Householders with large fixed panes, patio doors and upper windows cannot reach the outside of the glass safely. They need a corded window cleaning robot with a carry station. The station is carried to the window and stands on the floor at the foot of the pane. It powers the robot, looks after the cord and stores the robot afterwards.

The robot wipes wetted glass and loosens dried dirt along the frame. It also works on panes that have no frame, and it must notice the edge in time. It works outdoors in sun and spray. If the mains fails it must stay on the glass until someone comes. If it comes off an upper window it must not reach the ground.

The user's mains lead ends in the usual two-pole IEC 60320 C7 connector. Household appliance safety (IEC 60335-1) applies.

| Target | Value |
|---|---|
| Volume | 30,000 a year |
| Largest pane from one station position | 1.5 m wide, 2.8 m high, within a half-hour session |
| Robot's outline on the glass | at most 280 mm square |
| Robot mass | at most 1.8 kg |
| Carried mass, complete | at most 7.5 kg |
| Station, robot inside, grip raised, cord aside | at most 390 wide, 250 deep, 480 mm high |
| Left unwiped in a framed corner | at most 12 mm, on the diagonal |
| Water on board | at least 60 ml |
| Hold after mains failure | at least 20 minutes |
| Supply | 230 V, about 100 W while cleaning |
| Upward pull on the carrying grip | 250 N |
| Factory cost | 120 euro |

## Design

## What the glass demands

At the 1.8 kg limit the robot weighs 17.7 N. It has to climb with that weight, drag its cleaning cloth and draw its cord. The worst cases are wet glass, a frameless edge, a power cut and a fall outside.

| Choice | Taken | Rejected, and why |
|---|---|---|
| Hold | suction | paired magnets need a second unit on the far side |
| Travel | two rubber tracks | two turning pads must grip with the same wet cloth that has to slide |
| Place of the tracks | inside a frame-shaped pad | outside it, two wells of 34 mm make 243 + 68 = 311 mm, over the 280 limit |
| Power reserve | pack in the station | five cells add about 240 g to a 1.6 kg robot, over 1.8 kg |
| Storage | upright behind a drop-down door | lying flat, the 252 mm robot alone exceeds the 250 mm depth |
| Cord | driven reel | a spring reel pulls on the robot all the time, and wet grip has little to spare |

With the tracks inside the pad, the cloth also wipes away their marks in either direction of travel.

## Putting the vacuum on the tracks

If the suction loaded the pad, it would brake the robot. So the pad sits on a sprung plate, and a soft foam gasket runs above the middle of the pad. It encloses 202 × 194 mm less four cut corners, 38,100 mm². At 2,800 Pa that gives 107 N. The four plate springs take 7 N, the gasket 9 N and the corner units 11 N, which leaves 80 N for the tracks.

- **Need:** 17.7 N of weight plus about 13 N of drag (27 N at an assumed friction of 0.5) is 31 N. Drawing cord adds about 5 N, so 36 N.
- **Motors:** each worm gearmotor gives 0.27 N m. Through 34:17 teeth, after losses, that is about 0.5 N m on a pitch radius of 15.9 mm, or 63 N for both tracks.
- **Grip:** 64 N dry (friction 0.8), but only 34 N wet (0.42). Before a wet climb the fan must therefore go to 3,500 Pa, which raises wet grip to 45 N.

The worm does not run back, so no brake is needed. At 100 rpm and 2:1, a 20-tooth sprocket of 5 mm pitch moves the robot at 83 mm/s. The belt is moulded over aramid cord and runs on fixed centres, which saves a tensioner. It therefore goes on sideways, and the inner flange of each wheel is pressed in afterwards.

The 70 mm impeller runs directly on a 60 W brushless motor. At 22,000 rpm its tips move at 81 m/s, and 2,800 Pa is 0.36 of ρu². The 3,500 Pa for wet glass takes 0.45 at the same top speed. Whether leakage leaves that much isn't shown: the fan's curve has to be measured, and a shortfall needs a faster motor or a larger impeller. The air leaves through the two sides only. A low bulkhead shields the board from the direct stream of damp air.

## Corners and bare edges

A square pad reaches further into a corner, but it has no stroke there and only rests on dried dirt. Each corner therefore has a turning fibre ring. Its 38 mm cup stands 4 mm proud of the body and touches the frame first. The 34.4 mm ring then leaves 26.9 − 17.2 = 9.7 mm on the diagonal. The ring's foam presses with 1.7 N, so turning it takes about 11 mN m (1.7 N × 0.5 × 13 mm). The small gearmotor and its spur pair give at least 40 mN m.

A plunger inside each ring drops 2 mm at a bare edge, and an optical sensor sees it. By then the edge ahead is about 28 mm from the pad's opening, where the vacuum would be lost. At 83 mm/s that leaves 0.34 s to stop. The plunger's tip is a 35° cone 2.7 mm high. This is more than the drop, so the plunger rides back onto the pane.

## Cord, reel and fall

Four turns fit between flanges 26 mm apart. Three layers hold 4.2 m, and two turns stay on the drum, so 3.6 m pays out. The pane's diagonal is 3.2 m.

A sprung dancer senses a pull of up to 3.8 N, and the reel then feeds cord. Even from the innermost layer it gives 0.11 m/s, more than the robot's speed.

In a fall the cork clutch slips. Three springs of 53 N on two faces at 24 mm radius give 2.3 N m (dry friction 0.3), which is 37 to 46 N on the cord. Damp cork (0.2) gives at least 25 N, still above the robot's 15.7 N. With half a metre of slack and only the last two turns left, the damp clutch stops the fall in 0.53 m. Those turns hold 0.64 m. A fall outside from the top of a 2.8 m pane is worse: the robot drops past the station, about 5.6 m free. Even the dry clutch at 46 N would need 15.7 × 5.6 / 30.3 = 2.9 m of slip, and under 2 m is left on the drum. From half-way up, damp cork fails too: even at 31 N (46 × 0.2 / 0.3) it would need 15.7 × 2.8 / 15.3 = 2.9 m, and at most 2.8 m is left. An aramid cord inside the cable carries the load. It is tied to a steel anchor in the robot and round the drum. For these falls, and for a cut cord, the robot has a second rope. Before release its sewn loop is hitched round the strap, and the rope is tied to a firm point level with the pane's top, or as high as one can reach from indoors, and just long enough to reach the lower corners, at most 3.2 m.

A plain rope that stretches by 5%, or 0.16 m, would jerk with 2 × 15.7 × 3.36 / 0.16 = 660 N. In mid-strap the loop draws the leather into a shallow V: 6 mm of slide lets the 157 mm span rise by 22 mm, so each end takes 1.86 times the pull. That is 32 MPa on the 38 mm² of leather behind the two posts at one end of the strap. So a sewn strip next to the loop tears open at 100 to 130 N, which is 242 N at each end, or 6.4 MPa, at most. After 3.2 m of free fall it gives 15.7 × 3.2 / 84.3 = 0.6 m of its 0.8 m. The top of a 2.8 m pane is beyond reach from the floor, but a point 2 m up serves too: 2.5 m of rope, 0.8 + 2.5 = 3.3 m of free fall and again 0.6 m of strip. The robot then hangs about 1 m below the pane's foot, and an upper window has a storey under it. Rope and strap have to be drop-tested, also wet, and the robot run with the slack hanging, which must not get under it. Strip and slack hang on the robot with up to 0.6 N.

The cost aim decides the reel's motor. It is the same gearmotor and pinion as in the tracks, through an 80-tooth gear, rather than one of its own.

## The station as a carrying case

The bay takes the front. Reel, supply, pack and mains panel share the 76 mm behind it. The door's lip forms part of the top, so a fixed grip there would block the bay. A U-shaped handle folds to the rear instead.

At 250 N, taken as a simple beam of 340 mm, the handle bends with 21 N m. On 155 mm³, counting only the 5.4 mm under the grooves, that is 137 MPa, below the yield of 6063-T6. A brass sleeve carries the pivot screw's preload, so the plastic does not creep under it. Two suction cups and a rope eye on a steel bracket hold the station when the cord pulls.

## Materials and processes at 30,000 a year

| Pieces | Material | Process, and what it asks |
|---|---|---|
| Station shell, bay liner, top panel, mains panel | ABS V0 | injection moulded; flame-retardant round the mains; 0.6° draft |
| Chassis, track frames, end blocks | PC-ABS | injection moulded; bosses along the pull |
| Cover | ASA | injection moulded; stands sunlight |
| Sprockets, reel gear, catch, sheave | acetal | injection moulded; runs dry |
| Fan parts, reel drum, carrier | PA6-GF30 | injection moulded; even walls |
| Track belts | EPDM on aramid | pressed round a toothed mandrel |
| Track and reel pinions | sintered steel | pressed; straight teeth and bore |
| Handle | aluminium 6063-T6 | extruded, bent soft, aged, milled |
| Base bracket; tether anchor | galvanised; stainless steel | stamped, then tumbled so that no burr cuts rope or cord |
| Strap; pad; gaskets | leather; felt; foam | die cut; flat outlines |
| Plug, keypad | silicone | pressed |

Gearmotors, fan motor, supply, pack, slip ring, pump and valve are bought. One 2.9 × 9.5 mm screw serves 84 places.

## Wires, water, assembly, service

A slip ring passes 24 V and data to the cord. In the robot the fan and controller have their own fuse, so the fan runs on when a track fault blows the other one. A weighted pick-up follows the water to the low side of the tank. A valve picks the leading nozzle.

The track modules are built first and go into the chassis. Corners, fan, tank and board follow, then the pad plate and the cover. In the station everything is wired in the open on the bay liner, which slides into the shell. Taking off the cord's stop and four rear screws releases it again. The pad peels off and the scrubber cups click off for washing.

## Check against the brief

| Target | Verdict |
|---|---|
| Volume | each process above suits 30,000 a year |
| Pane and time | met: 3.6 m of cord; lanes at half overlap take about 7 minutes plus turns |
| Outline | met: 252 mm |
| Masses | 1.6 and 6.9 kg estimated; to be weighed |
| Station size | met: 353 × 223 × 431 mm over pivot caps and rope eye |
| Corner | met: 9.7 mm; loosening of dried dirt to be tested, and the foam's 1.7 N set by it |
| Water | met: about 67 ml |
| Hold | met by calculation: 81 Wh at 100 W is over 40 minutes |
| Power | to be tested: 4.0 A at 24 V is 96 W, about 107 W at the wall |
| Mains connector | met: C8 inlet for the C7 lead |
| Sun and spray | to be tested; the PC-ABS chassis and end blocks stand sun less well than the ASA cover and need a UV-stabilised grade, or ASA too |
| Grip, 250 N | bar holds by calculation; shell cheeks and screws to be tested |
| Fall outside | held by calculation on the second rope; rope, strap and hanging slack to be tested. The cord alone misses it from the top of the tallest pane, and with damp cork from half-way up, where the drum runs out; short drops to be tested |
| Edge stop, IEC 60335-1 | to be tested |
| Cost | not costed; the shared gearmotor, pinion and screw serve it, but parts and tools must be priced against the 120 euro before release |

Two weak spots stay open. While the robot draws cord and carries its rope, wet climbing is about 3 N short of grip until the fan speeds up; the controller must raise the vacuum before a wet climb, not after a slip. The reserve is in the station, so a cut cord takes away both suction and fall arrest; only the second rope then catches the robot, and only if it has been tied. Nothing in the model checks that yet: it needs a sensor at the strap that bars the start without the rope. Such a sensor can't see whether the rope's far end is tied; that rests on the instructions, and the client must say whether they are enough.

design.py (build123d, millimetres) builds the pieces and their assembly, and ends with product, the parts list, where each made piece names the folder of its shop programs. Its other words: bodies: what moves as one, the first standing still; joins: how the copies of a body hold; joints: a tree, each at 0 in the pose drawn; stops: copies that meet at the end of a range; couples: gears, screws, belts and cables; followers: pushed along until they touch; springs: their two ends; cables: drawn only; order: each copy with the way it comes from, and how far; show: about six seconds of the product at work; stands: false if it is held, hung or bolted down; mounted: what a wall, door or bench holds; beside: lies by the product; yearly: how many are made in a year; spec: the ratings, loads, sizes and flows of such a product; drives: what moves each axis. Part 1 of 4:

FILE: design.py
"""Tethered window cleaning robot with its carry station.

The station stands about the origin, its door toward -y. The robot's pieces are drawn in the robot's own
frame: the glass is z = 0, the strap runs along y (the way of travel) and the button lies toward +y.
"""
from functools import cache
from math import acos, asin, atan2, cos, degrees, dist, radians, sin, tan

from build123d import *


# ---------------------------------------------------------------- common sizes
DRAFT = 0.6  # moulded walls lean by this angle
LEAN = tan(radians(DRAFT))
WALL = 2
SCREW_D, SCREW_L, SHELL_SCREW_L = 2.9, 9.5, 13  # ISO 7049 ST2.9 thread-forming screw
PILOT, CLEAR, BOSS_D = 2.4, 3.2, 6.4
MODULE, BACKLASH = 0.8, 0.16
BOARD_T = 1.6
LEAD_IN, SENSOR_SEAT = 0.5, 4.1

# ---------------------------------------------------------------- station
HALF_W, HALF_D, TOP, MID_Z = 157, 103, 354, 180
BASE, CHIN, SILL = 8, 31, 35.7  # underside, lower edge of the front and of the bay's frame
SHELL_T, LINER_T, DOOR_T = 3, 2.5, 3.5
BROW_R, REAR_R = 24, 20
HULL = [(-104, 32, 32), (-80, BASE, 38), (-46, BASE, 11), (110, BASE, 11)]  # y, underside, corner radius
FEET = [(s * x, y) for x, y in ((130, -58), (125, 68)) for s in (1, -1)]
FOOT_D, FOOT_H, GATE_PAD = 20, 3, 26
CUPS, CUP_D = [(113, -8), (-113, -8)], 66
CUP_STROKE, CUP_TAB, CUP_TAB_ANGLE = 2.5, 15, 52
DRAINS = [(s * x, z) for x, z in ((104, 20), (110, 17)) for s in (1, -1)]
BRACKET_Z, BRACKET_T = 19, 2
BRACKET_X, BRACKET_Y = 130, (-40, 75)
BRACKET_HOLES = [(s * 90, y) for y in (-28, 62) for s in (1, -1)]
TONGUE_W, ROPE_EYE, EYE_D = 28, (0, 109), 12
BAY_FLOOR, BAY_HALF, BAY_TAPER, BAY_BACK, BAY_R = 42.6, 136.2, 0.028, 20, 12
BAY_REAR = BAY_BACK + LINER_T
PARTITION_TOP = 333
STAND_OFF = BAY_REAR + 8  # top of the bosses behind the bay
RAIL_X, RAIL_FRONT, RAIL_TOP, FIN_T = (88, 116), -76, 68, 4
CRADLE_Y, CRADLE_SIZE, CRADLE_SEAT, CRADLE_LIP, STOW_LEAN = -10, (22, 61), 5.4, 3.5, 4  # the stowed robot leans back by 4 degrees
HINGE, HINGE_PIN, HINGE_PIN_L = (-94.7, 60), 4, 28
DOOR_BOTTOM, DOOR_R, DOOR_CHAMFER, DOOR_GAP, DOOR_OPEN = 45, 15, 1.4, 0.8, 90
LIP_END, LIP_R, LIP_ARCH = 47, 50, 12
SLOT_W, SLOT_FRONT, SLOT_R = 26, 0.7, 8
BADGE, BADGE_Z, BADGE_DEPTH = (266, 31), 64, 0.3  # the oblong field along the door's lower edge
CATCH, CATCH_W, CATCH_PIN, CATCH_PIN_L, CATCH_LIFT = (8, 337), 24.6, 3, 32, 15
CATCH_SPRING_Z, CATCH_SEAT, CATCH_WEB = 342.5, -11, 5
KEEPER_Y, KEEPER_TOP = 23.5, 342
PILLARS = [(s * 124, z) for z in (95, 319) for s in (1, -1)]
PANEL_TABS, TAB_T = [(100, 319), (-100, 319)], 3.2
KEYS, KEY_D = [(x, 68) for x in (-20, 0, 20)], 11  # control strip on top
KEYPAD_PEGS = [(-33, 68), (33, 68)]
LAMPS = [(-44, 68), (44, 68)]
STATION_BOARD, STATION_BOARD_Z = (-75, 130, 46, 94), 333 - BOARD_T
STATION_BOARD_HOLES = [(x, y) for x in (-69, 124) for y in (54, 88)] + [(0, 82), (69, 88)]
STATION_PLUGS = {"supply": (54, 88), "battery": (52, 52), "tether": (-54, 88), "reel": (-54, 52), "dancer": (34, 51), "drum": (-32, 51)}
PIVOT, HANDLE_W, HANDLE_T, HANDLE_X, HANDLE_TOP, HANDLE_R = (-2, 282), 32, 6, 167, 431, 26
HANDLE_FOLD = 90
GROOVES, GROOVE_PITCH, GROOVE_W, GROOVE_DEPTH = 5, 5, 2, 0.6
RECESS_D, RECESS_DEPTH, PIVOT_D, STOP_R, STOP_D, STOP_L, STOP_FIT = 17, 3.4, 8, 11, 4, 10, 0.03
SEAT_X, SPACER_FACE, SPACER_KEYS = 157.8, 3, 8
SLEEVE_L, SLEEVE_BORE, SLEEVE_PLAY = 15.7, 5.3, 0.06  # its length leaves the wave washer, 0.5 flat and 1.6 free, a gap of 1.1
CAP_D, CAP_FLOOR, CAP_RIM, CAP_H, DISC_D, DISC_T = 30, 1.2, 2.6, 5.7, 27, 0.5
REEL = (-62, 212)  # x, z
DRUM_D, FLANGE_D, DRUM_Y, COIL_D, REEL_TEETH = 96, 150, (33, 59), 132, 80
GUARD_D, GUARD_GAP = 157.6, (-28, 22)  # the guard round the flanges, and the angles between which the tether leaves it
VANES, VANE_R, VANE_H, DRUM_SENSOR_ANGLE = 12, 62, 5, -60
TERMINAL_R, TERMINAL_ANGLE, TERMINAL_EAR, TERMINAL_Y = 28, -30, 11, 51
REEL_SCREWS = [(36 * cos(radians(a)), 36 * sin(radians(a))) for a in (30, 150, 270)]
BEARING_D, BEARING_BORE, BEARING_W = 24, 15, 5  # 6802
FRONT_BEARING, CARRIER_Y, CARRIER_T, LEG = 24.5, 70.5, 2.5, 62
CLUTCH_POSTS = [(14.5 * cos(radians(a)), 14.5 * sin(radians(a))) for a in (60, 180, 300)]
CLUTCH_HUB, LINING, CLUTCH_T, CLUTCH_SPRING_L = 40, (56, 41, 1), 2.5, 12
SLIP_D, SLIP_ROTOR, SLIP_FLANGE_T = 22, 7.8, 2.4  # 22 mm capsule: flange 44.5, three holes on a circle of 35
SLIP_HOLES = [(17.5 * cos(radians(a)), 17.5 * sin(radians(a))) for a in (0, 120, 240)]
SUPPLY, SUPPLY_SIZE = (0, 88), (170, 60, 34)
SUPPLY_HOLES = [(s * 90, SUPPLY[1] + dz) for dz in (-14, 20) for s in (1, -1)]
BATTERY, BATTERY_SIZE, BATTERY_LEADS = (82, 266), (112, 70, 38), -34
BATTERY_HOLES = [(BATTERY[0], BATTERY[1] + s * (BATTERY_SIZE[1] / 2 + 8)) for s in (1, -1)]
GUIDE, GUIDE_D, GUIDE_BORE, BELL_R, GUIDE_MOUTH = (128, 126), 38.6, 6.8, 14, 4.5  # the bell bends the tether on three diameters
GUIDE_EARS = [(18.4, -18.4), (-18.4, 18.4)]
SHEAVE_R, SHEAVE_D, SHEAVE_W = 20, 47, 9  # radius at the tether's middle, outside, width
DANCER_Y, DANCER_W, DANCER_TAIL, DANCER_HEEL, DANCER_SWING, DANCER_SPRING_X = 34, 16, -30, 12, 6, -17
DANCER_PIN, DANCER_PIN_L = 4, 22
DANCER_UNDER, FLAG_END, TRAY_FLOOR, TRAY_RIM, TRAY_END = 37.5, 31.5, 25.2, 39, -37.2
TRAY_EARS, DANCER_SENSOR_Y = [(10, 16), (10, -16), (-28, 16)], 30.3
TETHER_STOP, TETHER_STOP_WAY, TETHER_STOP_SIZE = (143, 135, 120), (0.55, 0.75, -0.37), (14, 10)
TETHER_NOTCH = 84  # x of the groove by which the tether passes under the shut door
MAINS, MAINS_WINDOW, MAINS_LEG = (-45, 48), (55, 18), 36
INLET_X, SWITCH_X = -12.5, 14.5
TETHER_D = 5.5

# ---------------------------------------------------------------- robot
ROBOT_AT, ROBOT_YAW = (272, 154, 554), -8  # middle of the glass under the robot
SIDE, CORNER_R = 122, 10
UNDER, FLOOR, RIM = 12, 14, 58
SKIRT, EAVES, CROWN, FACE = 61, 67.5, 73.5, 74
COVER_HALF, LIP_HALF = 121.5, 119.6
VENT_HALF, VENTS = 53, 8
CHANNEL = [(27, SKIRT), (28, 69), (33, 74.5)]
BAND_W, STRAP_W, STRAP_Z, STRAP_T, STRAP_SLIDE = 46, 39, 69, 3, 6
BUTTON_BLOCK_Y, CABLE_BLOCK_Y, CAP_SEAM = 80, -77.5, -101
STRAP_POSTS = [(s * 13, y) for y in (BUTTON_BLOCK_Y + 6.5, CABLE_BLOCK_Y - 6.5) for s in (1, -1)]
BLOCK_POSTS = [(16, 114), (-16, 114)]
CAP_SCREWS, TETHER_Y = [(10.5, -112), (-10.5, -112)], -112
BUTTON_Y, BUTTON_D, BUTTON_TRAVEL = 104, 18, 1
PLUG, PLUG_SIZE, PLUG_FLOOR, NECK, NECK_D = (79, -78), (42, 23), 66.5, (70, -78), 12
NECK_SHOULDER, NAIL_GAP, NAIL_RELIEF = 62.4, 2, 1.5  # room for a nail beside and under the plug's free end
COVER_SCREWS, WELL_TOP = [(sx * 112, sy * 71) for sx in (1, -1) for sy in (1, -1)] + [(0, 58.5), (0, -58.5)], 50
PAD_T, PLATE_TOP, PAD_HALF, OPENING, NOTCH = 5, 7.8, 121.5, (168, 150), (100, 83)
PAD_OUT, PAD_IN = 1.5, 1
PAD_KEY = (1.5, 140, 2.5)  # two ribs inside the pad's opening: a pad that is turned or laid aside does not go down over them
SEAL, SEAL_W, SEAL_T = (101, 97, 174.5), 4, 6  # middle of the chamber gasket: x, y, and x + y at its corners
PAD_POSTS, POST_WELL = [(sx * 110, sy * 56) for sx in (1, -1) for sy in (1, -1)], 24
TAPES = [(0, 100, 0), (0, -100, 0), (104, 0, 90), (-104, 0, 90)]  # x, y, angle
TAPE_SIZE, TAPE_T = (90, 16), 0.6
SCRUB, SCRUB_D, FIBRE_D, FIBRE_BORE, FIBRE_T = 107, 38, 34.4, 18.2, 4
CUSHION_T, FIBRE_SQUEEZE = 4, 1  # drawn free; the pane presses each ring back into its cushion by 1 mm, with 1.7 N
SLEEVE_D, SLEEVE_FLATS, SLEEVE_END, SLEEVE_TOP, BARB_Z, BARB = 14.1, 12.6, 3.2, 26, 5.4, 0.4
FINGER_W, FINGER_SLIT, FINGER_BORE, BARB_BACK = 4.2, 1.3, 10.6, 40
SCRUB_TEETH, PINION_TEETH, SCRUB_GEAR = 22, 17, (16.5, 21.5)
SCRUB_CENTRES = MODULE * (SCRUB_TEETH + PINION_TEETH) / 2
CASE_Z, CASE_LUGS, SENSOR_X = 24.5, [(10, 18), (10, -18)], -4.3
PLUNGER_OUT, PLUNGER_IN, COLLAR_T, PLUNGER_SEAT = 2, 1, 1.5, 3.2
TIP_R, TIP_CROWN, TIP_ROUND, TIP_SLOPE = 4.7, 0.8, 2, 35  # a blunt cone, higher than the plunger drops, rides back over a pane's edge
TOWER = SLEEVE_TOP + PLUNGER_OUT + COLLAR_T + PLUNGER_IN
BELT_X, BELT_W, AXLE_Y, AXLE_Z = 57, 17, 37.5, 19  # tracks inside the pad's opening
BELT_PLAY, WHEEL_FLANGE, WHEEL_FLANGE_T, WHEEL_BORE = 0.2, 33.6, 1.2, 22.6
CORD_T, CORD_W, CORD_LIFT = 0.5, 15.5, 0.2
WHEEL_X, WHEEL_W = BELT_X - BELT_PLAY, BELT_W + 2 * BELT_PLAY  # between the flanges
SPROCKET_D, SPROCKET_TEETH, BELT_PITCH = 31, 20, 5  # T5
WHEEL_TEETH, WHEEL_END, MESH_ANGLE, AXLE_D, AXLE_L = 34, 23.9, 40, 4, 32
WELL_X, WELL_Y, WELL_Z, WELL_T = (54.5, 83.5), 59, (15.2, 45), 2.5
TRACK_CENTRES = MODULE * (WHEEL_TEETH + PINION_TEETH) / 2
DRIVE_AT = (-AXLE_Y + TRACK_CENTRES * cos(radians(MESH_ANGLE)), AXLE_Z + TRACK_CENTRES * sin(radians(MESH_ANGLE)))
MOTOR_HOLES, MOTOR_SHAFT, MOTOR_FLAT = [(x, s * 9) for x in (-9, 24) for s in (1, -1)], 10.3, 4.6  # 33 x 18, M3
LID_SCREWS = [(52, 38.5), (-52, 38.5)]
FRAME_LUGS, LID_LUGS = [(91, 52), (91, -52)], [(47, 47), (47, -47)]
DECK = 22  # top of the low bosses in the chassis
FAN_D, FAN_CASE_D, FAN_BASE, FAN_CEILING, BLADES = 70, 82, 16, 32, 9
FAN_EARS, EAR_T = [(sx * 33, sy * 33) for sx in (1, -1) for sy in (1, -1)], 1.5
FAN_MOTOR_HOLES = [(12.5 * cos(radians(a)), 12.5 * sin(radians(a))) for a in (0, 120, 240)]
SHROUD_Z, BLADE_Z, DISC_TOP, HUB_END, EYE = 19, (20.3, 27), 28.5, 21.5, 32.5
TANK, TANK_TOP, TANK_EARS, OUTLET = (30, 81.5, -116, -66), 58, [(25, -72), (87, -72)], (-92, 31)
SINKER = (58, -109.5, 31)  # where the pick-up lies with the button uppermost
PUMP, PUMP_EARS = (-45, -90), [(-45, -74.5), (-45, -105.5)]
VALVE, VALVE_EARS = (6, -82), [(11, -70.5), (11, -93.5)]
NOZZLE_Z, NOZZLE_D, NOZZLE_FLAT = 24, 7, 6.2  # the flat turns the jet toward the glass
BULKHEAD, BULKHEAD_TOP, HOSE_GAP = (-84, 84, 62.4, 64.4), 44, (-21, -15)
ANCHOR_Z, ANCHOR_T, ANCHOR_HOLES = 30, 2, [(12, -109), (-12, -109)]
PORT, PORT_D = (22, 54), 6  # pressure tapping
MAIN_BOARD, MAIN_BOARD_Z = (-78, 78, 65, 117), 30
KEY_H, KEY_STROKE = 5, 0.3  # tactile switch 6 x 6
BUTTON_TIP = MAIN_BOARD_Z + BOARD_T + KEY_H + BUTTON_TRAVEL - KEY_STROKE
MAIN_BOARD_HOLES = [(s * 73, y) for y in (70, 112) for s in (1, -1)] + [(14, 111)]
MAIN_PLUGS = {"tether": (2, 70.5), "fan": (-17, 70.5), "pump": (-34, 70), "valve": (28, 70), "pressure": (17, 70), "left track": (-54, 70),
              "right track": (54, 70), "corner 1": (73.5, 98.5), "corner 2": (-73.5, 98.5), "corner 3": (-73.5, 84), "corner 4": (73.5, 84)}

SPRINGS = {  # wire, outside, active coils, free length, fitted length
    "catch": (0.8, 5.6, 11, 23, CATCH_WEB - CATCH_SEAT),  # 21 N, or 4.6 N at the tab
    "clutch": (1.2, 9.2, 4, 18, CLUTCH_SPRING_L),  # 53 N
    "dancer": (0.5, 4.2, 9, 16.5, DANCER_UNDER - TRAY_FLOOR),  # it gives way between 2.7 and 3.8 N on the tether
    "pad": (0.6, 9.5, 6, 22.5, POST_WELL - PLATE_TOP),  # 1.7 N
    "plunger": (0.4, 5.2, 17, 36, TOWER - PLUNGER_SEAT),
    "button": (0.7, 9, 5, 15, FACE - WALL - SKIRT),
}


def flank(z):
    """Half the station's width at height z."""
    return HALF_W + (z - MID_Z) * LEAN


def front(z):
    return -HALF_D + (z - CHIN) * LEAN


def back(z):
    return HALF_D + (z - MID_Z) * LEAN


def bay(z):
    """Half the width of the bay's mouth at height z."""
    return BAY_HALF + (z - BAY_FLOOR) * BAY_TAPER


def turned(point, angle):
    a = radians(angle)
    return point[0] * cos(a) - point[1] * sin(a), point[0] * sin(a) + point[1] * cos(a)


def both_sides(points):
    """The points of the right track, and those of the left one, which is the same turned half round."""
    return list(points) + [(-x, -y) for x, y in points]


# ---------------------------------------------------------------- sketches and features
PLANES = {"z": Plane.XY, "x": Plane.YZ, "y": Plane.XZ}  # sketches are (x, y), (y, z) and (x, z)


def rect(x0, x1, y0, y1, r=0):
    with BuildSketch() as s:
        with Locations(((x0 + x1) / 2, (y0 + y1) / 2)):
            if r:
                RectangleRounded(abs(x1 - x0), abs(y1 - y0), r)
            else:
                Rectangle(abs(x1 - x0), abs(y1 - y0))
    return s.sketch


def square(half, r=0):
    return rect(-half, half, -half, half, r)


def discs(d, points=((0, 0),)):
    with BuildSketch() as s:
        with Locations(*points):
            Circle(d / 2)
    return s.sketch


def slots(length, width, points=((0, 0),), angle=0):
    with BuildSketch() as s:
        with Locations(*points):
            SlotOverall(length, width, rotation=angle)
    return s.sketch


def outline(*corners):
    """A polygon; a third number rounds that corner."""
    points = [c[:2] for c in corners]
    area = sum(a[0] * b[1] - a[1] * b[0] for a, b in zip(points, points[1:] + points[:1]))
    with BuildSketch() as s:
        Polygon(*(points if area > 0 else points[::-1]), align=None)
        for c in corners:
            if len(c) > 2 and c[2]:
                fillet(s.vertices().sort_by_distance((c[0], c[1], 0))[0], c[2])
    return s.sketch


def mirrored(*corners):
    """An outline from its right half."""
    return outline(*corners, *[(-c[0], *c[1:]) for c in corners[::-1] if c[0]])


def flatted(d, across, flats=1):
    """A shaft's section with one flat or two."""
    with BuildSketch() as s:
        Circle(d / 2)
        with PolarLocations((across / 2 if flats == 2 else across - d / 2) + d / 2, flats):
            Rectangle(d, d, mode=Mode.SUBTRACT)
    return s.sketch


def gear(teeth, angle=0):
    """Spur gear, 20 degree involute, with a tooth at that angle."""
    pitch = MODULE * teeth / 2
    base, tip, root = pitch * cos(radians(20)), pitch + MODULE, pitch - 1.25 * MODULE
    involute = lambda r: (tan(acos(base / r)) - acos(base / r)) / radians(1)
    half = lambda r: 90 / teeth - BACKLASH / 4 / pitch / radians(1) + involute(pitch) - involute(max(r, base))
    start = max(base, root)
    with BuildSketch() as s:
        with BuildLine():
            for k in range(teeth):
                a = angle + k * 360 / teeth
                on = lambda r, side: turned((r, 0), a + side * half(r))
                for side in (-1, 1):
                    ThreePointArc(on(start, side), on(pitch, side), on(tip, side))
                    if start > root:
                        Line(on(root, side), on(start, side))
                Line(on(tip, -1), on(tip, 1))
                Line(on(root, 1), turned((root, 0), a + 360 / teeth - half(root)))
        make_face()
    return s.sketch


def prism(sketch, a, b, along="z", draft=DRAFT):
    """The sketch extruded from level a to level b; it narrows by the draft."""
    a, b = (-a, -b) if along == "y" else (a, b)
    with BuildPart() as p:
        extrude(sketch, abs(b - a), dir=(0, 0, 1), taper=draft)
        if b < a:
            mirror(about=Plane.XY, mode=Mode.REPLACE)
    return PLANES[along].offset(a) * p.part


def pad(sketch, a, b, along="z", draft=DRAFT):
    add(prism(sketch, a, b, along, draft))


def pocket(sketch, a, b, along="z", draft=DRAFT):
    add(prism(sketch, a, b, along, draft), mode=Mode.SUBTRACT)


def trim(sketch, a, b, along="z", draft=0):
    add(prism(sketch, a, b, along, draft), mode=Mode.INTERSECT)


def holes(d, points, a, b, along="z"):
    pocket(discs(d, points), a, b, along, 0)


def lead_in(d, points, mouth, way, along="z"):
    """Chamfers the mouths of holes that run that way (1 or -1) from there."""
    pocket(discs(d + 2 * LEAD_IN, points), mouth, mouth + way * (LEAD_IN + 0.2), along, 45)


def spun(*profile):
    """A profile of (radius, z) revolved about z."""
    with BuildPart() as p:
        revolve(Plane.XZ * outline(*profile), Axis.Z)
    return p.part


def bosses(points, root, top, floor, along="z"):
    """Screw bosses, their pilot holes cored down to the floor."""
    pad(discs(BOSS_D, points), root, top, along)
    pocket(discs(PILOT, points), top, floor, along)


def ring(outer, inner, a, b):
    pad(discs(outer), a, b, draft=0)
    holes(inner, [(0, 0)], a, b)


# ---------------------------------------------------------------- station: shells and door
def hull_section(inset, bottom, r):
    return mirrored((flank(bottom) - inset, bottom, r), (flank(TOP + 30) - inset, TOP + 30))


@cache
def hull(inset):
    """The station's flanks and underside, with the chamfered chin."""
    knee = inset * tan(radians(22.5))
    with BuildPart() as p:
        rows = [(y + knee * (k == 1), z + inset + (knee if k == 0 else 0), r - inset) for k, (y, z, r) in enumerate(HULL)]
        loft([Plane.XZ.offset(-y) * hull_section(inset, z, r) for y, z, r in rows], ruled=True)
    return p.part


def side_profile(inset=0):
    return outline((front(0) + inset, 0), (-HALF_D + 10, 0), (-HALF_D + 10, BASE - 1), (HALF_D - 30, BASE - 1),
                   (back(BASE) - inset, BASE - 1, REAR_R + 1 - inset), (back(TOP) - inset, TOP - inset, REAR_R - inset),
                   (front(TOP) + inset, TOP - inset, BROW_R - inset))


def shell_room(inset):
    """Inside the shell, open to the front and the top."""
    with BuildPart() as p:
        add(hull(inset))
        edge = TOP - REAR_R
        trim(outline((-120, 0), (HALF_D - 30, 0), (HALF_D - 30, BASE - 1 + inset), (back(BASE) - inset, BASE - 1 + inset, REAR_R + 1 - inset),
                     (back(edge) - inset, edge), (120, edge), (120, TOP + 20), (-120, TOP + 20)), -200, 200, "x")
    return p.part


def back_wall_openings():
    """Sketch and inner level of all that pierces the shell's back."""
    (x, z), (w, h) = MAINS, MAINS_WINDOW
    vents = [(v, level) for v in range(-48, 49, 8) for level in (92, 305)]
    return [(rect(x - w / 2, x + w / 2, z - h / 2, z + h / 2, 2), 96),
            (discs(GUIDE_D + 0.4, [GUIDE]), 96), (discs(CLEAR, PILLARS + [(GUIDE[0] + u, GUIDE[1] - v) for u, v in GUIDE_EARS]), 96),
            (slots(22, 3, vents, 90), 96),
            (rect(-TONGUE_W / 2 - 0.6, TONGUE_W / 2 + 0.6, BRACKET_Z - 0.6, BRACKET_Z + BRACKET_T + 0.6), 88)]


def spacer_keys(out=0):
    """The lugs on the handle spacer's rim that key it to the shell."""
    with BuildSketch() as s:
        with PolarLocations(14.8, SPACER_KEYS):
            Rectangle(1.9 + 2 * out, 4 + 2 * out)
    return s.sketch


def pivot_openings():
    return Pos(*PIVOT) * (spacer_keys(0.15) + discs(PIVOT_D + 0.3))


def spot_face(z):
    return back(z) - 0.5


@cache
def make_station_shell():
    with BuildPart() as p:
        add(hull(0))
        trim(side_profile(), -200, 200, "x")
        pad(discs(FOOT_D + 4, FEET), BASE + 2.5, FOOT_H, draft=3)
        pad(discs(GATE_PAD), BASE + 1, FOOT_H, draft=30)  # the mould's gate
        add(shell_room(SHELL_T), mode=Mode.SUBTRACT)
        floor = BASE + SHELL_T
        pocket(discs(GATE_PAD - 4), floor + 0.5, FOOT_H + SHELL_T, draft=30)
        pocket(discs(FOOT_D - 2.5, FEET), floor + 2, FOOT_H + SHELL_T, draft=3)
        bosses(BRACKET_HOLES, floor - 1, BRACKET_Z, floor - 0.5)
        pad(discs(11, CUPS), floor - 1, BRACKET_Z)
        holes(5.5, CUPS, BASE, BRACKET_Z)
        holes(3, [(x, -80 - z + BASE) for x, z in DRAINS], BASE, CHIN + 8)
        for sketch, inner in back_wall_openings():
            pocket(sketch, inner, 110, "y", 0)
        for x, z in PILLARS:
            holes(8, [(x, z)], spot_face(z), 110, "y")
        for s in (1, -1):
            holes(HANDLE_W + 1, [PIVOT], s * SEAT_X, s * 165, "x")
            pocket(pivot_openings(), s * 150, s * 165, "x", 0)
    return p.part


def bay_tub(out):
    """The bay, grown by out."""
    return prism(mirrored((bay(BAY_FLOOR - out) + out, BAY_FLOOR - out, BAY_R + out), (bay(TOP + 15) + out, TOP + 15)),
                 -HALF_D - 1, BAY_BACK + out, "y")


def rails(inset):
    x0, x1 = RAIL_X
    grow = 1 - inset
    return [prism(rect(s * (x0 - grow), s * (x1 + grow), 30, RAIL_TOP + grow, 3 - inset), BAY_REAR, RAIL_FRONT + inset, "y") for s in (1, -1)]


def pillar_tip(z):
    return back(z) - SHELL_T - (TAB_T - 0.5 if z > MID_Z else 0) - 0.02


def carrier_legs():
    return [(sx * LEG, sy * LEG) for sx in (1, -1) for sy in (1, -1)]


def lead_angle():
    """The tether's way down from the middle layer of the coil to the guide, below the horizontal."""
    return degrees(atan2(REEL[1] - GUIDE[1], GUIDE[0] - REEL[0]) + asin((DRUM_D + COIL_D) / 4 / dist(REEL, GUIDE)))


def by_sheave(u, v):
    """x and z of a point that lies u along the tether's lead from the sheave's middle, and v across."""
    x, down = turned((u - SHEAVE_R, v), lead_angle())
    return GUIDE[0] + x, GUIDE[1] - down


def brow_end():
    return front(TOP) + BROW_R - 0.3


def wall_top():
    """Upper edge of the bay's side walls, from the rear."""
    return (120, TOP - LINER_T - 1.3), (brow_end(), TOP - LINER_T - 0.2)


@cache
def make_bay_liner():
    with BuildPart() as p:
        # front frame, set in between the shell's flanks
        pad(side_profile(), -200, 200, "x", 0)
        pocket(outline((front(0) + LINER_T, 0), (120, 0), (120, TOP - LINER_T), (front(TOP) + LINER_T, TOP - LINER_T, BROW_R - LINER_T)), -200, 200, "x", 0)
        trim(hull_section(SHELL_T + 0.3, SILL, HULL[0][2] - SHELL_T), -110, brow_end(), "y")
        # bay, its walls just under the top panel
        with BuildPart():
            add(bay_tub(LINER_T))
            trim(outline((front(0) + 1, 0), (120, 0), *wall_top(), (brow_end(), TOP - 1),
                         (front(TOP) + 1, TOP - 1, BROW_R - 1.5)), -200, 200, "x")
        add(bay_tub(0), mode=Mode.SUBTRACT)
        pocket(rect(-150, 150, PARTITION_TOP - 0.3, TOP), BAY_REAR + 1, BAY_BACK - 0.5, "y")
        # Two hollow rails carry the door's hinge and stop. They run to the back so that the mould draws, and the stowed robot
        # stands in cradles on them, about 30 mm higher than on a flat floor
        with BuildPart():
            add(rails(0))
            add(bay_tub(1), mode=Mode.INTERSECT)
        add(rails(LINER_T), mode=Mode.SUBTRACT)
        y, z = HINGE
        nose = outline((RAIL_FRONT + 1, z - 4.85), (y - 4, z - 3.85, 3.7), (y - 4, z + 3.75, 3.7), (RAIL_FRONT + 1, RAIL_TOP - 0.05))
        for s in (1, -1):
            for x in (RAIL_X[0] + 0.3, RAIL_X[1] - FIN_T - 0.3):
                with BuildPart():
                    pad(rect(s * x, s * (x + FIN_T), z - 8, RAIL_TOP + 1), RAIL_FRONT + 1, y - 6, "y")
                    trim(nose, -130, 130, "x")
            holes(HINGE_PIN - 0.05, [HINGE], s * (RAIL_X[0] - 1), s * 150, "x")
        # behind the bay
        for x, z in PILLARS:
            tip = pillar_tip(z)
            pad(discs(13, [(x, z)]), BAY_BACK + 1, tip - 6, "y")
            pad(discs(7, [(x, z)]), tip - 7, tip, "y")
            pocket(discs(8.4, [(x, z)]), BAY_BACK - 1, tip - 8.5, "y")
            pocket(discs(PILOT, [(x, z)]), tip, tip - 10, "y")
        legs = [(REEL[0] + a, REEL[1] + b) for a, b in carrier_legs()]
        legs += [(MAINS[0] + s * MAINS_LEG, MAINS[1]) for s in (1, -1)]
        bosses(legs + SUPPLY_HOLES + BATTERY_HOLES, BAY_BACK + 1, STAND_OFF, BAY_REAR - 0.7, "y")
        bosses([by_sheave(*ear) for ear in TRAY_EARS], BAY_BACK + 1, TRAY_RIM - WALL, BAY_REAR + 0.5, "y")
        bosses(PANEL_TABS, BAY_BACK + 1, STAND_OFF + 0.27, BAY_REAR - 0.7, "y")
        pad(discs(BEARING_D + 5, [REEL]), BAY_BACK + 1, FRONT_BEARING + BEARING_W, "y")
        holes(BEARING_D - 0.04, [REEL], FRONT_BEARING, STAND_OFF, "y")
        holes(BEARING_D - 2.5, [REEL], BAY_REAR, STAND_OFF, "y")
        lead_in(BEARING_D, [REEL], FRONT_BEARING + BEARING_W, -1, "y")
    return p.part


@cache
def make_cradle():
    """Lifts the stowed robot's scrubbers clear of the rail and leans it against the back of the bay."""
    half, length = CRADLE_SIZE[0] / 2, CRADLE_SIZE[1]
    seat = lambda y: CRADLE_SEAT - y * tan(radians(STOW_LEAN + DRAFT))
    lip = 3.4 - length
    top = seat(lip) + CRADLE_LIP
    with BuildPart() as p:
        pad(rect(-half, half, -length, 0, 2), 0, top + 1)
        trim(outline((1, -1), (1, seat(1)), (lip, seat(lip)), (lip - 1.2, top), (-length - 1, top), (-length - 1, -1)), -half - 1, half + 1, "x")
        with BuildPart(mode=Mode.SUBTRACT):
            pad(rect(WALL - half, half - WALL, WALL - length, -WALL), 0, top)
            trim(outline((0, -1), (0, seat(0) - WALL), (-length, seat(-length) - WALL), (-length, -1)), -half, half, "x")
    return p.part


MAINS_FACE = round(back(MAINS[1]) - SHELL_T - 0.4, 1)


@cache
def make_mains_panel():
    """Carries inlet and switch on the liner beside the supply, so that they are wired in the open and come out with it."""
    legs = [(MAINS_LEG, 0), (-MAINS_LEG, 0)]
    with BuildPart() as p:
        pad(rect(-MAINS_LEG - 7, MAINS_LEG + 7, -12, 12, 5), MAINS_FACE, MAINS_FACE - SHELL_T)
        pad(discs(12, legs), MAINS_FACE - 1, STAND_OFF)
        pocket(discs(8.2, legs), MAINS_FACE, STAND_OFF + WALL)
        holes(CLEAR, legs, STAND_OFF, STAND_OFF + 3)
        for x, w, h in ((INLET_X, 24.2, 12.2), (SWITCH_X, 19.2, 12.9)):
            pocket(rect(x - w / 2, x + w / 2, -h / 2, h / 2, 0.5), MAINS_FACE - SHELL_T, MAINS_FACE, draft=0)
    return p.part


def lip_plan(out=0):
    """The door's lip seen from above."""
    half = bay(TOP) - DOOR_GAP + out
    return mirrored((half + 0.7, -130), (half - 1.5, LIP_END - LIP_ARCH + out, LIP_R + out), (0, LIP_END + out, 600))


def door_profile(inset):
    return outline((front(0) + inset, 0), (120, 0), (120, TOP - inset), (front(TOP) + inset, TOP - inset, BROW_R - inset))


def door_lugs():
    return [RAIL_X[0] + FIN_T + 0.6, RAIL_X[1] - FIN_T - 0.6 - DOOR_T]


@cache
def make_door():
    under = TOP - DOOR_T
    with BuildPart() as p:
        pad(door_profile(0), -150, 150, "x", 0)
        pocket(door_profile(DOOR_T), -150, 150, "x", 0)
        trim(mirrored((bay(DOOR_BOTTOM) - DOOR_GAP, DOOR_BOTTOM, DOOR_R), (bay(TOP + 5) - DOOR_GAP, TOP + 5)), -110, 110, "y")
        trim(lip_plan(), 0, TOP + 5)
        pocket(rect(-SLOT_W / 2, SLOT_W / 2, SLOT_FRONT, 70, SLOT_R), under - 0.5, TOP + 1, draft=1)
        add(Pos(0, front(BADGE_Z), BADGE_Z) * Rot(X=-DRAFT) * prism(slots(*BADGE), -0.1, BADGE_DEPTH, "y", 50), mode=Mode.SUBTRACT)
        for s in (1, -1):
            pocket(rect(s * (RAIL_X[0] - 3), s * (RAIL_X[1] + 3), DOOR_BOTTOM - 3, DOOR_BOTTOM + 1.5, 1), -110, HINGE[0], "y", 0)
        y, z = front(DOOR_BOTTOM), DOOR_BOTTOM
        pocket(outline((y - 1, z - 1), (y + DOOR_CHAMFER + 1, z - 1), (y - 1, z + DOOR_CHAMFER + 1)), -150, 150, "x", 0)
        # hinge lugs
        y, z = HINGE
        root = front(z) + DOOR_T - 1
        lug = outline((root, DOOR_BOTTOM + 2), (root + 3, DOOR_BOTTOM + 2), (y + 4.3, z - 4, 4), (y + 4.3, z + 3, 4), (root, z + 36))
        for s in (1, -1):
            for x in door_lugs():
                with BuildPart():
                    pad(rect(s * x, s * (x + DOOR_T), DOOR_BOTTOM, z + 40), root, y + 6, "y", 1)
                    trim(lug, -130, 130, "x")
            holes(HINGE_PIN + 0.2, [HINGE], s * RAIL_X[0], s * RAIL_X[1], "x")
        # cheeks for the catch, and the seat of its spring
        y, z = CATCH
        cheek = outline((-34, under + 1), (y - 2, z - 4.5, 4), (y + 4.5, z - 4.5, 4), (y + 4.5, under + 1))
        for s in (1, -1):
            with BuildPart():
                pad(rect(s * (SLOT_W / 2 - 0.3), s * (SLOT_W / 2 + 3.5), -40, 20), under + 0.5, z - 6, draft=1)
                trim(cheek, -30, 30, "x")
        holes(CATCH_PIN - 0.05, [CATCH], -20, 20, "x")
        with BuildPart():
            pad(rect(-2.3, 2.3, -40, 0), under + 0.5, z, draft=1)
            trim(outline((-36, under + 1), (CATCH_SEAT - 1, CATCH_SPRING_Z - 3), (CATCH_SEAT, CATCH_SPRING_Z - 3), (CATCH_SEAT, under + 1)), -5, 5, "x")
        pad(discs(3.8, [(0, CATCH_SPRING_Z)]), CATCH_SEAT, CATCH_SEAT + 1.4, "y", 46)
    return p.part


@cache
def make_catch():
    y, z = CATCH
    top, under, hook = TOP - 0.2, TOP - DOOR_T, KEEPER_Y + 1
    profile = outline((CATCH_WEB, z + 1), (CATCH_WEB, under - 2.2), (-1, under - 2.2), (-1, under), (CATCH_WEB, under), (CATCH_WEB, top),
                      (hook, top), (hook + 5, top + 9), (hook + 7.2, top + 7.8), (hook + 3, top - 0.5), (hook + 3, KEEPER_TOP + 1), (hook + 1, KEEPER_TOP - 3.2),
                      (hook, KEEPER_TOP - 3.2), (hook, top - 2.8), (y, top - 2.8), (y, z + 1))
    with BuildPart() as p:
        for s in (1, -1):
            pad(profile, 0, s * CATCH_W / 2, "x")
            pad(discs(7, [CATCH]), 0, s * CATCH_W / 2, "x")
        for s in (1, -1):
            pocket(discs(CATCH_PIN + 0.4, [CATCH]), s * CATCH_W / 2, 0, "x")
        pad(discs(3.7, [(0, CATCH_SPRING_Z)]), CATCH_WEB + 0.5, CATCH_WEB - 2, "y", 5)
        with BuildPart(mode=Mode.SUBTRACT):  # corners that follow the slot's round end
            pad(mirrored((0, under - 0.02), (SLOT_W / 2, under - 0.02 - SLOT_W / 2 * LEAN), (SLOT_W / 2, TOP)), CATCH_WEB - 7, CATCH_WEB + SLOT_R, "y", 0)
            pocket(rect(-SLOT_W / 2, SLOT_W / 2, CATCH_WEB - 0.02, 40, SLOT_R + 0.5), under - 1, TOP + 1, draft=0)
    return p.part


def panel_profile(inset):
    edge = TOP - REAR_R
    return outline((-120, edge), (back(edge) - inset, edge), (back(TOP) - inset, TOP - inset, REAR_R - inset - 0.3), (-120, TOP - inset))


def rear_tab(z):
    """Rear face of the top panel's tabs, which lie on the shell's back wall."""
    return back(z) - SHELL_T


LEDGE = TOP - DOOR_T - 0.3
NOTCH_FLOOR, NOTCH_END = LEDGE - TETHER_D - 1.5, 68


def panel_recesses():
    """Room for the door's lip, for the catch's hook, for its way over the keeper, and for the stowed robot's tether."""
    return [prism(lip_plan(DOOR_GAP), TOP + 1, LEDGE), prism(rect(-15.2, 15.2, KEEPER_Y - 0.15, 34.5, 1), TOP, PARTITION_TOP + LINER_T),
            prism(rect(-15, 15, BAY_BACK - 2, KEEPER_Y + 2), TOP, KEEPER_TOP),
            prism(rect(TETHER_NOTCH - 3.5, TETHER_NOTCH + 3.5, BAY_BACK - 4, NOTCH_END, 2), TOP + 1, NOTCH_FLOOR)]


@cache
def make_top_panel():
    half, under = flank(TOP - REAR_R) - SHELL_T - 0.2, TOP - LINER_T
    with BuildPart() as p:
        pad(panel_profile(0), -half, half, "x", 0)
        pocket(panel_profile(LINER_T), -half, half, "x", 0)
        trim(rect(-half - 1, half + 1, brow_end() + 0.3, 120), 0, TOP + 1)
        # ledge for the door's lip, skirt over the partition, and the keeper of the catch
        with BuildPart():
            pad(lip_plan(DOOR_GAP + LINER_T), under + 1, LEDGE - LINER_T)
            trim(rect(-142, 142, BAY_BACK + 0.3, 120), 0, TOP)
        pad(rect(-142.5, 142.5, BAY_BACK, BAY_REAR + 0.2), under + 1, PARTITION_TOP)
        pad(rect(-17.5, 17.5, BAY_BACK + 0.1, 37), LEDGE - 1, PARTITION_TOP)
        pad(rect(TETHER_NOTCH - 6, TETHER_NOTCH + 6, BAY_BACK + 0.1, NOTCH_END + LINER_T), under + 1, NOTCH_FLOOR - LINER_T)
        for recess in panel_recesses():
            add(recess, mode=Mode.SUBTRACT)
        for x, z in PANEL_TABS:
            pad(rect(x - 7, x + 7, STAND_OFF - 0.05, STAND_OFF + TAB_T), LEDGE - 1, z - 6)
        holes(CLEAR, PANEL_TABS, STAND_OFF - 1, STAND_OFF + 5, "y")
        root = TOP - 5
        with BuildPart():
            for x, z in PILLARS[2:]:
                pad(rect(x - 7, x + 7, rear_tab(root) - TAB_T - 0.13, rear_tab(root)), root, z - 6)
            trim(outline((0, 0), (back(TOP) - 1, 0), (back(TOP) - 1, TOP - 1, REAR_R - 1.3), (0, TOP - 1)), -half, half, "x")
        holes(CLEAR, PILLARS[2:], 95, 105, "y")
        bosses(STATION_BOARD_HOLES, under + 0.5, STATION_BOARD_Z + BOARD_T, under - 1)
        pad(discs(3, KEYPAD_PEGS), under + 0.5, under - 3, draft=0)
        pocket(slots(104, 18, [KEYS[1]]), TOP + 1, TOP - 0.4)
        holes(KEY_D + 0.6, KEYS, under - 1, TOP)
        holes(2, LAMPS, under - 1, TOP)
    return p.part


@cache
def make_keypad():
    under = TOP - LINER_T
    with BuildPart() as p:
        pad(slots(78, 16, [KEYS[1]]), under, under - 1.5, draft=0)
        pad(discs(KEY_D, KEYS), under, TOP + 0.5, draft=2)
        pad(discs(5.5, KEYS), under - 1, STATION_BOARD_Z + BOARD_T + KEY_H + 0.3, draft=2)
        pad(discs(5, [(s * KEYS[2][0] / 2, KEYS[1][1]) for s in (1, -1)]), under - 1, STATION_BOARD_Z + BOARD_T, draft=2)  # feet on the board
        holes(2.8, KEYPAD_PEGS, under - 2, under)
    return p.part


def bracket_outline():
    y0, y1 = BRACKET_Y
    half, tip = TONGUE_W / 2, ROPE_EYE[1] + 11
    right = [(BRACKET_X, y0, 10), (BRACKET_X, y1, 10), (half, y1, 5), (half, tip, 10)]
    return right + [(-x, y, r) for x, y, r in right[::-1]]


@cache
def make_base_bracket():
    with BuildPart() as p:
        pad(outline(*bracket_outline()), 0, BRACKET_T, draft=0)
        holes(3.5, BRACKET_HOLES, 0, BRACKET_T)
        holes(6, CUPS, 0, BRACKET_T)
        holes(EYE_D, [ROPE_EYE], 0, BRACKET_T)
    return p.part


@cache
def make_cable_guide():
    """Its flange lies inside the shell's back; the tether runs out over the bell, whichever way the robot lies."""
    r, bore, mouth = GUIDE_D / 2, GUIDE_BORE / 2, GUIDE_MOUTH
    throat, end = mouth - BELL_R - 0.5, mouth - BELL_R - 3
    with BuildPart() as p:
        with BuildSketch(mode=Mode.PRIVATE) as flange:
            Circle(r + 2.7)
            SlotCenterToCenter(dist(*GUIDE_EARS), 10, rotation=-45)
            Circle(r - 1, mode=Mode.SUBTRACT)
        pad(flange.sketch, 0, -WALL, draft=0)
        add(spun((bore + 0.8, end), (bore, throat), (bore + 0.15, mouth, BELL_R), (r - 0.1, mouth, 1), (r, 0), (r, -WALL), (r - 1.8, -WALL), (r - 1.9, mouth - WALL),
                 (bore + 2.15, mouth - WALL, BELL_R - 2.4), (bore + 1.95, end)))
        pad(discs(BOSS_D, GUIDE_EARS), -1, -7)
        pocket(discs(PILOT, GUIDE_EARS), 0, -7)
    return p.part


# ---------------------------------------------------------------- station: carry handle
def handle_section():
    """Corners of the extruded bar: (outward, across), ribbed on its outer face."""
    t, w = HANDLE_T / 2, HANDLE_W / 2
    ribs = []
    for k in range(GROOVES):
        v = (k - (GROOVES - 1) / 2) * GROOVE_PITCH
        ribs += [(t, v - GROOVE_W / 2), (t - GROOVE_DEPTH, v - GROOVE_W / 4), (t - GROOVE_DEPTH, v + GROOVE_W / 4), (t, v + GROOVE_W / 2)]
    return [(-t, 1 - w), (1 - t, -w), (t - 1, -w), (t, 1 - w), *ribs, (t, w - 1), (t - 1, w), (1 - t, w), (-t, w - 1)]


@cache
def make_handle():
    """About the pivot."""
    x, rise, end = HANDLE_X + HANDLE_T / 2, HANDLE_TOP - PIVOT[1] - HANDLE_T / 2, HANDLE_W / 2
    outer = HANDLE_X + HANDLE_T
    with BuildPart() as p:
        with BuildLine(Plane.XZ) as path:
            FilletPolyline((x, -end), (x, rise), (-x, rise), (-x, -end), radius=HANDLE_R)
        sweep(Pos(x, 0, -end) * outline(*handle_section()), path.line)
        with BuildSketch(mode=Mode.PRIVATE) as corners:
            add(rect(-end - 2, end + 2, -end - 2, 0))
            Circle(end, mode=Mode.SUBTRACT)
        pocket(corners.sketch, -outer - 1, outer + 1, "x", 0)
        for s in (1, -1):
            holes(RECESS_D, [(0, 0)], s * (outer - RECESS_DEPTH), s * outer, "x")
        holes(PIVOT_D, [(0, 0)], -outer, outer, "x")
        holes(STOP_D - STOP_FIT, [(0, STOP_R)], -outer, outer, "x")
    return p.part


@cache
def make_handle_spacer():
    """The arc is the stop pin's way."""
    length, r = HANDLE_X - SEAT_X, HANDLE_W / 2
    with BuildPart() as p:
        add(spun((0, 0), (r, 0), (r - length * LEAN, length - LEAD_IN), (r - length * LEAN - LEAD_IN, length), (0, length)))
        pocket(discs(HANDLE_W - 4.4), 0, length - SPACER_FACE)
        pad(discs(12.6), length - 2, 0)
        pad(spacer_keys(), 0, -2.3, draft=0)
        pocket(discs(PIVOT_D + 0.3), 0, length)
        with BuildSketch(mode=Mode.PRIVATE) as way:
            with BuildLine(mode=Mode.PRIVATE) as arc:
                CenterArc((0, 0), STOP_R, 1, HANDLE_FOLD - 2)
            SlotArc(arc.edge(), STOP_D + 2 * STOP_R * radians(1))
        pocket(way.sketch, length - SPACER_FACE, length, draft=0)
    return p.part


@cache
def make_pivot_sleeve():
    """The handle's axle; the screw clamps it between cap and washer, so that no plastic carries the preload."""
    r, bore = (PIVOT_D - SLEEVE_PLAY) / 2, SLEEVE_BORE / 2
    with BuildPart() as p:
        add(spun((bore, 0), (r - 0.3, 0), (r, 0.3), (r, SLEEVE_L), (bore, SLEEVE_L)))
    return p.part


@cache
def make_pivot_cap():
    """Its hub presses the wave washer; the screw's head lies in its middle, under the disc."""
    r, hub, seat, under = CAP_D / 2, RECESS_D / 2 - 0.4, CAP_H - DISC_T, CAP_H - 2
    with BuildPart() as p:
        add(spun((2.6, 0), (hub - 0.1, 0), (hub, under, 0.5), (r - 1.7, under, 0.5), (r - 1.6, CAP_RIM), (r, CAP_RIM), (r - 0.2, CAP_H, 0.6),
                 (DISC_D / 2 + 0.2, CAP_H), (DISC_D / 2 + 0.15, seat), (5.5, seat, 0.5), (5.2, CAP_FLOOR, 0.3), (2.65, CAP_FLOOR)))
    return p.part


@cache
def make_cap_disc():
    with BuildPart() as p:
        pad(discs(DISC_D), 0, DISC_T, draft=0)
    return p.part


# ---------------------------------------------------------------- station: reel and battery
REEL_CENTRES = MODULE * (REEL_TEETH + PINION_TEETH) / 2
CARRIER_REAR = CARRIER_Y + CARRIER_T
SLIP_SEAT = CARRIER_Y + BEARING_W + 2.8
GEAR_WEB = DRUM_Y[1] + WALL + LINING[2]  # drum, lining, the gear's web, lining and clutch plate lie on each other
CLUTCH_Y = GEAR_WEB + WALL + LINING[2]
CLUTCH_POST_END, CLUTCH_LIFT = DRUM_Y[1] - CLUTCH_SPRING_L, CARRIER_Y - CLUTCH_Y - CLUTCH_T


@cache
def make_reel_drum():
    """About the reel's axis; z is the station's y."""
    a, b = DRUM_Y
    stub = BEARING_BORE / 2 + 0.02
    with BuildPart() as p:
        pad(discs(FLANGE_D), b, b + WALL)
        ring(CLUTCH_HUB, CLUTCH_HUB - 3, b + WALL, CLUTCH_Y - 0.6)
        holes(BOSS_D + 0.3, CLUTCH_POSTS, b, b + WALL)
        pad(discs(DRUM_D), b, a)
        pocket(discs(DRUM_D - 2 * WALL - 0.4), a, b)
        pocket(rect(DRUM_D / 2 - 6, DRUM_D / 2 + 2, -9, 9), a, a + 8, draft=5)
        bosses(REEL_SCREWS, b, a, a + 10)
        pocket(discs(3.6, REEL_SCREWS), b + WALL, a + 12)
        add(spun((6.8, b), (9, b), (9, b + WALL), (8.8, CARRIER_Y), (stub, CARRIER_Y), (stub, CARRIER_Y + BEARING_W - 0.5),
                 (stub - 0.5, CARRIER_Y + BEARING_W), (0, CARRIER_Y + BEARING_W), (0, b)))
        pocket(discs(12), b, CARRIER_Y - 1.5, draft=2)
        holes(SLIP_ROTOR - 0.05, [(0, 0)], b, CARRIER_Y + BEARING_W)
        lead_in(SLIP_ROTOR, [(0, 0)], CARRIER_Y + BEARING_W, -1)
        bosses([turned((TERMINAL_R + TERMINAL_EAR, 0), TERMINAL_ANGLE)], b, TERMINAL_Y, b + 0.5)
        with BuildSketch(mode=Mode.PRIVATE) as vanes:  # a sensor counts them, also while the clutch slips
            with PolarLocations(VANE_R, VANES):
                Rectangle(6, 1.8)
        pad(vanes.sketch, b + WALL, b + WALL + VANE_H)
    return p.part


@cache
def make_reel_gear():
    front_face, rear_face, room = GEAR_WEB - 0.4, CARRIER_Y - 2.9, discs(LINING[0] + 1.6)
    with BuildPart() as p:
        pad(gear(REEL_TEETH, 180), front_face, rear_face, draft=0)
        pocket(room, front_face, GEAR_WEB)
        pocket(room, rear_face, GEAR_WEB + WALL)
        holes(CLUTCH_HUB + 0.3, [(0, 0)], front_face, rear_face)
    return p.part


@cache
def make_clutch_plate():
    """Its posts reach through the drum, which turns it; springs inside the drum draw it against the gear."""
    with BuildPart() as p:
        ring(LINING[0], 19, CLUTCH_Y, CLUTCH_Y + CLUTCH_T)
        bosses(CLUTCH_POSTS, CLUTCH_Y, CLUTCH_POST_END, CLUTCH_Y - 1)
    return p.part


@cache
def make_clutch_lining():
    outer, inner, t = LINING
    with BuildPart() as p:
        ring(outer, inner, 0, t)
    return p.part


@cache
def make_reel_flange():
    a, stub, shoulder = DRUM_Y[0], BEARING_BORE / 2 + 0.02, FRONT_BEARING + BEARING_W
    with BuildPart() as p:
        pad(discs(FLANGE_D), a, a - WALL)
        pad(discs(DRUM_D - 2 * WALL - 1.2), a, a + 2, draft=3)
        pocket(discs(DRUM_D - 2 * WALL - 4), a + 2, a, draft=3)
        add(spun((0, FRONT_BEARING), (stub - 0.5, FRONT_BEARING), (stub, FRONT_BEARING + 0.5), (stub, shoulder), (8.8, shoulder), (8.9, a - 1), (0, a - 1)))
        pocket(discs(11), a, FRONT_BEARING + WALL)
        holes(CLEAR, REEL_SCREWS, a - WALL, a)
    return p.part


def reel_motor_holes():
    return [(-REEL_CENTRES + v, u) for u, v in MOTOR_HOLES]


def guard_gap():
    corners = [turned((r, 0), -GUARD_GAP[k]) for r, k in ((70, 0), (95, 0), (95, 1), (70, 1))]
    return prism(outline(*corners), DRUM_Y[0] - 2, DRUM_Y[1] + WALL, draft=3)

@cache
def make_reel_carrier():
    """Its guard stands 1.5 mm off the flanges, so that no loose turn gets over them."""
    legs, foot, brim = carrier_legs(), STAND_OFF - 3, DRUM_Y[0] - 1.5
    with BuildPart() as p:
        with BuildSketch(mode=Mode.PRIVATE) as plate:
            Circle(GUARD_D / 2)
            for angle in (45, 135):
                SlotCenterToCenter(dist(legs[0], legs[-1]), 16, rotation=angle)
        pad(plate.sketch, CARRIER_REAR, CARRIER_Y, draft=0)
        pad(discs(GUARD_D), CARRIER_Y, brim)
        for angle in (45, 135):
            pad(slots(dist(legs[0], legs[-1]), 3, angle=angle), CARRIER_Y, brim)
        pocket(discs(GUARD_D - 2 * WALL), brim, CARRIER_Y)
        add(guard_gap(), mode=Mode.SUBTRACT)
        pad(discs(12, legs), CARRIER_Y + 1, foot)
        pocket(discs(7.8, legs), CARRIER_REAR, STAND_OFF + WALL)
        for x, y in legs:  # radial slots over the liner's bosses bring the two bearings in line
            pocket(slots(BOSS_D + 0.8, BOSS_D, [(x, y)], degrees(atan2(y, x))), foot, STAND_OFF)
        lead_in(BOSS_D + 0.8, legs, foot, 1)
        holes(CLEAR, legs, STAND_OFF, STAND_OFF + 3)
        holes(SENSOR_SEAT, [turned((VANE_R, 0), DRUM_SENSOR_ANGLE)], CARRIER_Y, CARRIER_REAR)
        pad(discs(BEARING_D + 5), CARRIER_REAR, SLIP_SEAT)
        for x, y in SLIP_HOLES:
            pad(slots(BOSS_D + 3, BOSS_D, [(0.91 * x, 0.91 * y)], degrees(atan2(y, x))), CARRIER_REAR, SLIP_SEAT)
        pocket(discs(PILOT + 0.1, SLIP_HOLES), SLIP_SEAT, CARRIER_Y)
        holes(BEARING_D - 0.04, [(0, 0)], CARRIER_Y, CARRIER_Y + BEARING_W)
        lead_in(BEARING_D, [(0, 0)], CARRIER_Y, 1)
        holes(BEARING_D - 2.5, [(0, 0)], CARRIER_Y, CARRIER_Y + BEARING_W + 0.8)
        holes(SLIP_ROTOR + 4, [(0, 0)], CARRIER_Y, SLIP_SEAT)
        holes(7, [(-REEL_CENTRES, 0)], CARRIER_Y, CARRIER_REAR)
        holes(3.4, reel_motor_holes(), CARRIER_Y, CARRIER_REAR)
    return p.part


# The sheave takes the tether in the middle plane of the drum, 180 mm away, so that it lays itself within 3 degrees, and turns it into the guide.
# Sheave, dancer and bracket: x runs along the tether's lead, and z is the station's y.
LEAD_Y = sum(DRUM_Y) / 2
SHEAVE_Y, TRAY_HALF = LEAD_Y + SHEAVE_R, DANCER_W / 2 + 2.6


@cache
def make_sheave():
    r, half, groove = SHEAVE_D / 2, SHEAVE_W / 2, TETHER_D / 2 + 0.25
    root, hub, bore = SHEAVE_R - TETHER_D / 2, half + 0.4, DANCER_PIN / 2 + 0.1
    side = [(r, half - 0.9), (r, half), (root - 1, half), (root - 1.8, 1), (4.3, 1), (4.2, hub), (bore + 0.05, hub)]
    with BuildPart() as p:
        add(spun((bore, 0), *[(u, -v) for u, v in side[::-1]], (root, -groove, groove - 0.4), (root, groove, groove - 0.4), *side))
    return p.part


def dancer_fork():
    """The room for sheave and tether between the cheeks; its floor keeps a slack tether in the groove."""
    return prism(rect(DANCER_TAIL - 5, DANCER_HEEL + 5, -SHEAVE_W / 2 - 0.7, SHEAVE_W / 2 + 0.7), SHEAVE_Y + 6, DANCER_UNDER + 2.5)


@cache
def make_dancer():
    """A pull on the tether rocks it against its spring, and its tail dips before a sensor."""
    tail, under, top = DANCER_TAIL, DANCER_UNDER, SHEAVE_Y + 5.5
    profile = outline((tail, FLAG_END), (tail + 2.5, FLAG_END), (tail + 2.5, under), (DANCER_HEEL, under), (DANCER_HEEL, under + 3.5),
                      (4.5, top, 4), (-4.5, top, 4), (tail, under + 4))
    with BuildPart() as p:
        for s in (1, -1):
            pad(profile, 0, s * DANCER_W / 2, "y")
            pad(discs(2 * DANCER_PIN + 0.6, [(0, DANCER_Y)]), 0, s * DANCER_W / 2, "y")
            pocket(discs(DANCER_PIN + 0.35, [(0, DANCER_Y)]), s * DANCER_W / 2, 0, "y")
        add(dancer_fork(), mode=Mode.SUBTRACT)
        holes(DANCER_PIN - 0.05, [(0, SHEAVE_Y)], -DANCER_W, DANCER_W, "y")
        pad(discs(2.9, [(DANCER_SPRING_X, 0)]), under + 0.5, under - 2, draft=5)
    return p.part


@cache
def make_dancer_bracket():
    flag, dip = turned((DANCER_TAIL, FLAG_END - DANCER_Y), DANCER_SWING)
    with BuildPart() as p:
        pad(rect(TRAY_END, DANCER_HEEL + 4, -TRAY_HALF, TRAY_HALF, 2), TRAY_RIM, TRAY_FLOOR - WALL)
        for x, y in TRAY_EARS:
            pad(slots(abs(y) + 4.5, 9, [(x, y / 2 * (1 + 4.5 / abs(y)))], 90), TRAY_RIM, TRAY_RIM - WALL)
        pocket(rect(TRAY_END + WALL, DANCER_HEEL + 4 - WALL, 2.2 - TRAY_HALF, TRAY_HALF - 2.2, 0.5), TRAY_RIM, TRAY_FLOOR)
        for x, top in ((DANCER_HEEL - 1.5, DANCER_UNDER), (flag, DANCER_Y + dip)):  # stops for heel and tail
            pad(rect(x - 1, x + 1, 1 - TRAY_HALF, TRAY_HALF - 1), TRAY_FLOOR - 0.5, top)
        pad(discs(2.9, [(DANCER_SPRING_X, 0)]), TRAY_FLOOR, TRAY_FLOOR + 3, draft=3)
        holes(CLEAR, TRAY_EARS, TRAY_RIM - WALL, TRAY_RIM)
        holes(DANCER_PIN - 0.05, [(0, DANCER_Y)], -TRAY_HALF, TRAY_HALF, "y")
        holes(SENSOR_SEAT, [(0, DANCER_SENSOR_Y)], TRAY_END, TRAY_END + WALL + 0.5, "x")
    return p.part


BATTERY_TOP = BAY_REAR + BATTERY_SIZE[2]


def retainer_notch():
    """The way out for the battery's leads."""
    end = -BATTERY_SIZE[1] / 2
    return prism(rect(BATTERY_LEADS - 6, BATTERY_LEADS + 6, end - 5, end + 3), STAND_OFF, STAND_OFF + 12, draft=5)


@cache
def make_battery_retainer():
    w, h = BATTERY_SIZE[0] / 2 + 0.6, BATTERY_SIZE[1] / 2 + 0.6
    ears = [(0, z - BATTERY[1]) for x, z in BATTERY_HOLES]
    with BuildPart() as p:
        pad(rect(-w - WALL, w + WALL, -h - WALL, h + WALL, 7), STAND_OFF, BATTERY_TOP + 2 + WALL)
        pad(slots(2 * ears[0][1] + 12, 12, angle=90), STAND_OFF, STAND_OFF + WALL)
        pocket(rect(-w, w, -h, h, 5), STAND_OFF, BATTERY_TOP + 2)
        add(retainer_notch(), mode=Mode.SUBTRACT)
        holes(CLEAR, ears, STAND_OFF, STAND_OFF + WALL)
    return p.part


BATTERY_PAD = (90, 50, 3)


@cache
def make_battery_pad():
    w, h, t = BATTERY_PAD
    with BuildPart() as p:
        pad(rect(-w / 2, w / 2, -h / 2, h / 2, 5), 0, t, draft=0)
    return p.part
